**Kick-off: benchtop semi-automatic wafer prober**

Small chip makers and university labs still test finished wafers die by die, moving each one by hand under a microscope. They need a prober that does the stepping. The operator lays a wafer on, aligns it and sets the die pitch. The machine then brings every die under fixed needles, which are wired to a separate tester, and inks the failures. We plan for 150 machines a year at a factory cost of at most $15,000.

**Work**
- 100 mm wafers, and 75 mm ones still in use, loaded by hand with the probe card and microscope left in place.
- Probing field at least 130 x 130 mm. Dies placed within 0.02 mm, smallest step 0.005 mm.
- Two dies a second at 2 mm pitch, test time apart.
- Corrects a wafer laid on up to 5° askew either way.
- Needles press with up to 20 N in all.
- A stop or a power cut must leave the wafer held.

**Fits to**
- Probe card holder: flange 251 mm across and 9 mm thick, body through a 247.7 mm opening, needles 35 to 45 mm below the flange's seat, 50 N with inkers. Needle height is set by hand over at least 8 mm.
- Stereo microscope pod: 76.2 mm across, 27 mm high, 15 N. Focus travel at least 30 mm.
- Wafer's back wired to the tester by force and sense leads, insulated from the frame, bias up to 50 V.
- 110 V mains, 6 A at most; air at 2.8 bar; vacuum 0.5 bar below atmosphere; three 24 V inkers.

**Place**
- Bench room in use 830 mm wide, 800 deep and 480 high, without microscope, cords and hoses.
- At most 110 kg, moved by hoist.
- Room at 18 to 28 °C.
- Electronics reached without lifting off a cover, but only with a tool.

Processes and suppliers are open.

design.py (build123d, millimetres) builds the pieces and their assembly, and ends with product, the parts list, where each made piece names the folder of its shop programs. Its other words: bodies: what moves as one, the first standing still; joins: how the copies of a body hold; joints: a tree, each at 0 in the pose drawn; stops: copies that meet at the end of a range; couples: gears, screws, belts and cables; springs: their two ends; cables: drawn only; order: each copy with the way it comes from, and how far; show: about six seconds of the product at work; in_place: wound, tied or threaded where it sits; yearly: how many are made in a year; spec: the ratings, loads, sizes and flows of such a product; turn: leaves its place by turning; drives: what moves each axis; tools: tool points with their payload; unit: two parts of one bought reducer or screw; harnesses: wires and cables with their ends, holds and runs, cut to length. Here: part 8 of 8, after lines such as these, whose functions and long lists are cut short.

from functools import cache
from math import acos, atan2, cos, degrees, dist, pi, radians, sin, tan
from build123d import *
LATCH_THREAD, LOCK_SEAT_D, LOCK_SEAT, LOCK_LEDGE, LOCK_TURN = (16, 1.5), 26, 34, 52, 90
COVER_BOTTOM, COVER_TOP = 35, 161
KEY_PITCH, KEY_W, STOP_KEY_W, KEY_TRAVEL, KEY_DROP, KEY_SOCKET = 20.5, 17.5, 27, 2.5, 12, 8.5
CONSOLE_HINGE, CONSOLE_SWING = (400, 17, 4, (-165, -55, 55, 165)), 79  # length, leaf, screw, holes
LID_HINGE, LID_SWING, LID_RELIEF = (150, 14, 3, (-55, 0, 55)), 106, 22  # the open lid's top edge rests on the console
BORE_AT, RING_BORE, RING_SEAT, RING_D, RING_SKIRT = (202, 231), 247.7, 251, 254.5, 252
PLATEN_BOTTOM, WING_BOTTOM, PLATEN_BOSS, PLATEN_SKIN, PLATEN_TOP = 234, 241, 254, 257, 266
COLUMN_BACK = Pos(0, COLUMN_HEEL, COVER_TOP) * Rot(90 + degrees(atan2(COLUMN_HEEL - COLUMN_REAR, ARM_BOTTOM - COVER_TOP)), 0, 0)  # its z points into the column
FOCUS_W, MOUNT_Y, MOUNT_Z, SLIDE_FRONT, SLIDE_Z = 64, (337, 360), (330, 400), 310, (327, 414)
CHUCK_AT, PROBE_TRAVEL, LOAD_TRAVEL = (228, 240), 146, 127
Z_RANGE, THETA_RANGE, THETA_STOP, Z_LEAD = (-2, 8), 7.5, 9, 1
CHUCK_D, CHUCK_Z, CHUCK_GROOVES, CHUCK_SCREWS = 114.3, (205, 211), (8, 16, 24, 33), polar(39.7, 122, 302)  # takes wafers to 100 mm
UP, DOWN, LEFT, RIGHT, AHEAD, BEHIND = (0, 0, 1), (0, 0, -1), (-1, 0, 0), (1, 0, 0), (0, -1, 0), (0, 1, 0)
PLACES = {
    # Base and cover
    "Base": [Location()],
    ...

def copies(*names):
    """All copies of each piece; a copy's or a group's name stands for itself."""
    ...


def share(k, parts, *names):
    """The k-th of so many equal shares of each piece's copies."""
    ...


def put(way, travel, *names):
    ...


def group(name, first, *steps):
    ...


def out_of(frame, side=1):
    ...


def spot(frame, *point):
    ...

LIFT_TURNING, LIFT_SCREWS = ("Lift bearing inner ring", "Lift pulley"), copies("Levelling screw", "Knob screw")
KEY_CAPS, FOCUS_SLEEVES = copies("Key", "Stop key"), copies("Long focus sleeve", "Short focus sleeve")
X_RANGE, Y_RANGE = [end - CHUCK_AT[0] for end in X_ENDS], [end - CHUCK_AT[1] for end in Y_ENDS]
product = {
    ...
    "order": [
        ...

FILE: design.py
        # Platen
        group("platen", "Platen",
              *[put(UP, 20, *share(k, 3, "Lift bearing outer ring", "Lift bearing inner ring")) for k in range(3)],
              # The endless belts are looped on the loose pulleys, and stay slack until the jack pins are pushed over and clamped
              put(DOWN, 30, "Lift pulley", "Jack pulley"), *[{"put": [belt], "in_place": "wound"} for belt in copies("Side belt", "Rear belt")],
              put(DOWN, 90, *LIFT_SCREWS), put(UP, 20, "Levelling nut"), {"put": copies("Lift clip"), "path": [[-12, 0, 0], [0, 0, 60]]},
              *[put(DOWN, 40, name) for name in ("Jack pin", "Jack washer", "Jack screw")],
              *[{"put": [copy], "path": [[10 * v for v in out_of(place)], [0, 0, -40]]} for copy, place in zip(copies("Pulley set screw"), PLACES["Pulley set screw"])],
              *[step for k in (1, 2, 3) for step in (group(f"sleeve {k}", f"Post sleeve-{k}", put(DOWN, 50, f"Post bush-{k}")), put(DOWN, 50, f"@sleeve {k}"))],
              put(UP, 70, "Post cap"), put(UP, 70, "Cap screw"),
              put(UP, 40, "Platen ring", "Front wear plate", "Rear wear plate", "Corner wear plate", "Dial index"), put(LEFT, 10, "Side wear plate"),
              put(UP, 20, "Ring clamp", "Earth plate"), put(UP, 30, "Clamp screw", "Earth stud", "Wear plate screw", "Index screw"),
              put(UP, 60, "Dial"), put(UP, 30, "Lift knob"), put(BEHIND, 30, "Dial set screw")),
        put(UP, 150, "@platen"), put(BEHIND, 30, "Lift stop screw"),  # the knob winds it down the last 20
        # Arm and focus mount
        put(UP, 30, "Arm"), {"put": copies("Arm screw"), "path": [[0, 0, -45], [0, 80, 0]]}, put(BEHIND, 20, "Column back"), put(out_of(COLUMN_BACK, -1), 20, "Column back screw"),
        group("pinion", "Focus shaft", put(RIGHT, 90, "Focus pinion")),
        group("focus mount", "Focus mount", put(AHEAD, 20, "Focus rack"), put(BEHIND, 70, "Rack screw"), put(UP, 90, "Focus slide"), put(DOWN, 90, "Focus gib"), put(RIGHT, 20, "Gib screw"),
              put(RIGHT, 20, "Gib nut"), put(AHEAD, 40, "Focus stop screw", "Scope thumb screw"), put(LEFT, 120, "@pinion"),
              *[put(way, 60, copy) for k, (way, knob) in enumerate(((LEFT, "Focus knob"), (RIGHT, "Tension knob"))) for copy in (FOCUS_SLEEVES[k], f"Friction washer-{k + 1}", knob)],
              put(DOWN, 30, "Focus knob set screw")),
        put(AHEAD, 80, "@focus mount"), put(LEFT, 60, "Mount screw"), put(DOWN, 30, "Upright screw"), put(DOWN, 30, "Upright nut"),
    ],
    "show": [
        {"move": {"z axis": Z_RANGE[0], "y axis": Y_RANGE[0]}, "seconds": 0.6},
        {"move": {"x axis": X_RANGE[1]}, "seconds": 1},
        {"move": {"x axis": -60}, "seconds": 1.1},
        {"move": {"y axis": -9, "theta": THETA_RANGE, "focus": -12}, "seconds": 0.7},
        {"move": {"theta": 0, "platen height": -1.5, "key-3": KEY_TRAVEL}, "seconds": 0.5},
        *[step for x in (-40, -20, 0) for step in ({"move": {"z axis": 6, "key-3": 0}, "seconds": 0.2}, {"move": {"z axis": 0}, "seconds": 0.2}, {"move": {"x axis": x}, "seconds": 0.25})],
        {"move": {"lid": LID_SWING}, "seconds": 0.6}, {"move": {"lid": 0}, "seconds": 0.4},
        {"move": {"console lock": LOCK_TURN}, "seconds": 0.2}, {"move": {"console": CONSOLE_SWING}, "seconds": 1},
    ],
    "spec": {
        "size": [737, 737, 406], "grams": 95000,
        "volts": 110, "watts": 250, "wafer": 100, "bar": 2.8, "range_c": [18, 28],
        "vacuum": copies("Chuck", "Insulator"), "mbar": 330,
        "loads": [{"on": "Chuck-1", "newtons": 20, "way": DOWN}, {"on": "Focus slide-1", "newtons": 15, "way": DOWN},  # needles; microscope
                  {"on": "Platen ring-1", "newtons": 50, "way": DOWN}, {"on": "Wrist pad-1", "newtons": 50, "way": DOWN},  # probe card with holder and inkers; a forearm
                  {"on": "Cover-1", "newtons": 50, "way": DOWN, "at": [480, 170, COVER_TOP]}],  # a hand beside the loading place
        "flows": [{"of": "air", "bar": 2.8, "in": spot(PLACES["Air elbow"][0], 0, 18, 11), "out": spot(PLACES["Manifold barb"][1], 0, 0, 9), "bore": 1.4},
                  {"of": "vacuum", "bar": 0.8, "in": spot(PLACES["Manifold barb"][0], 0, 0, 9), "out": spot(PLACES["Vacuum port"][0], 0, 0, 9), "bore": 1.4},
                  {"of": "vacuum", "bar": 0.8, "in": [*CHUCK_AT, CHUCK_Z[1] - 1], "out": spot(PLACES["Chuck barb"][0], 0, 0, 9), "bore": 1.4}],
        "mates": [["Chuck-1", "wafer chuck 100", [*CHUCK_AT, CHUCK_Z[1]], UP], ["Platen ring-1", "probe card holder 251", [*BORE_AT, PLATEN_TOP], UP],
                  ["Focus slide-1", "microscope pod 76.2", [*BORE_AT, SLIDE_Z[1]], UP]],
    },
}
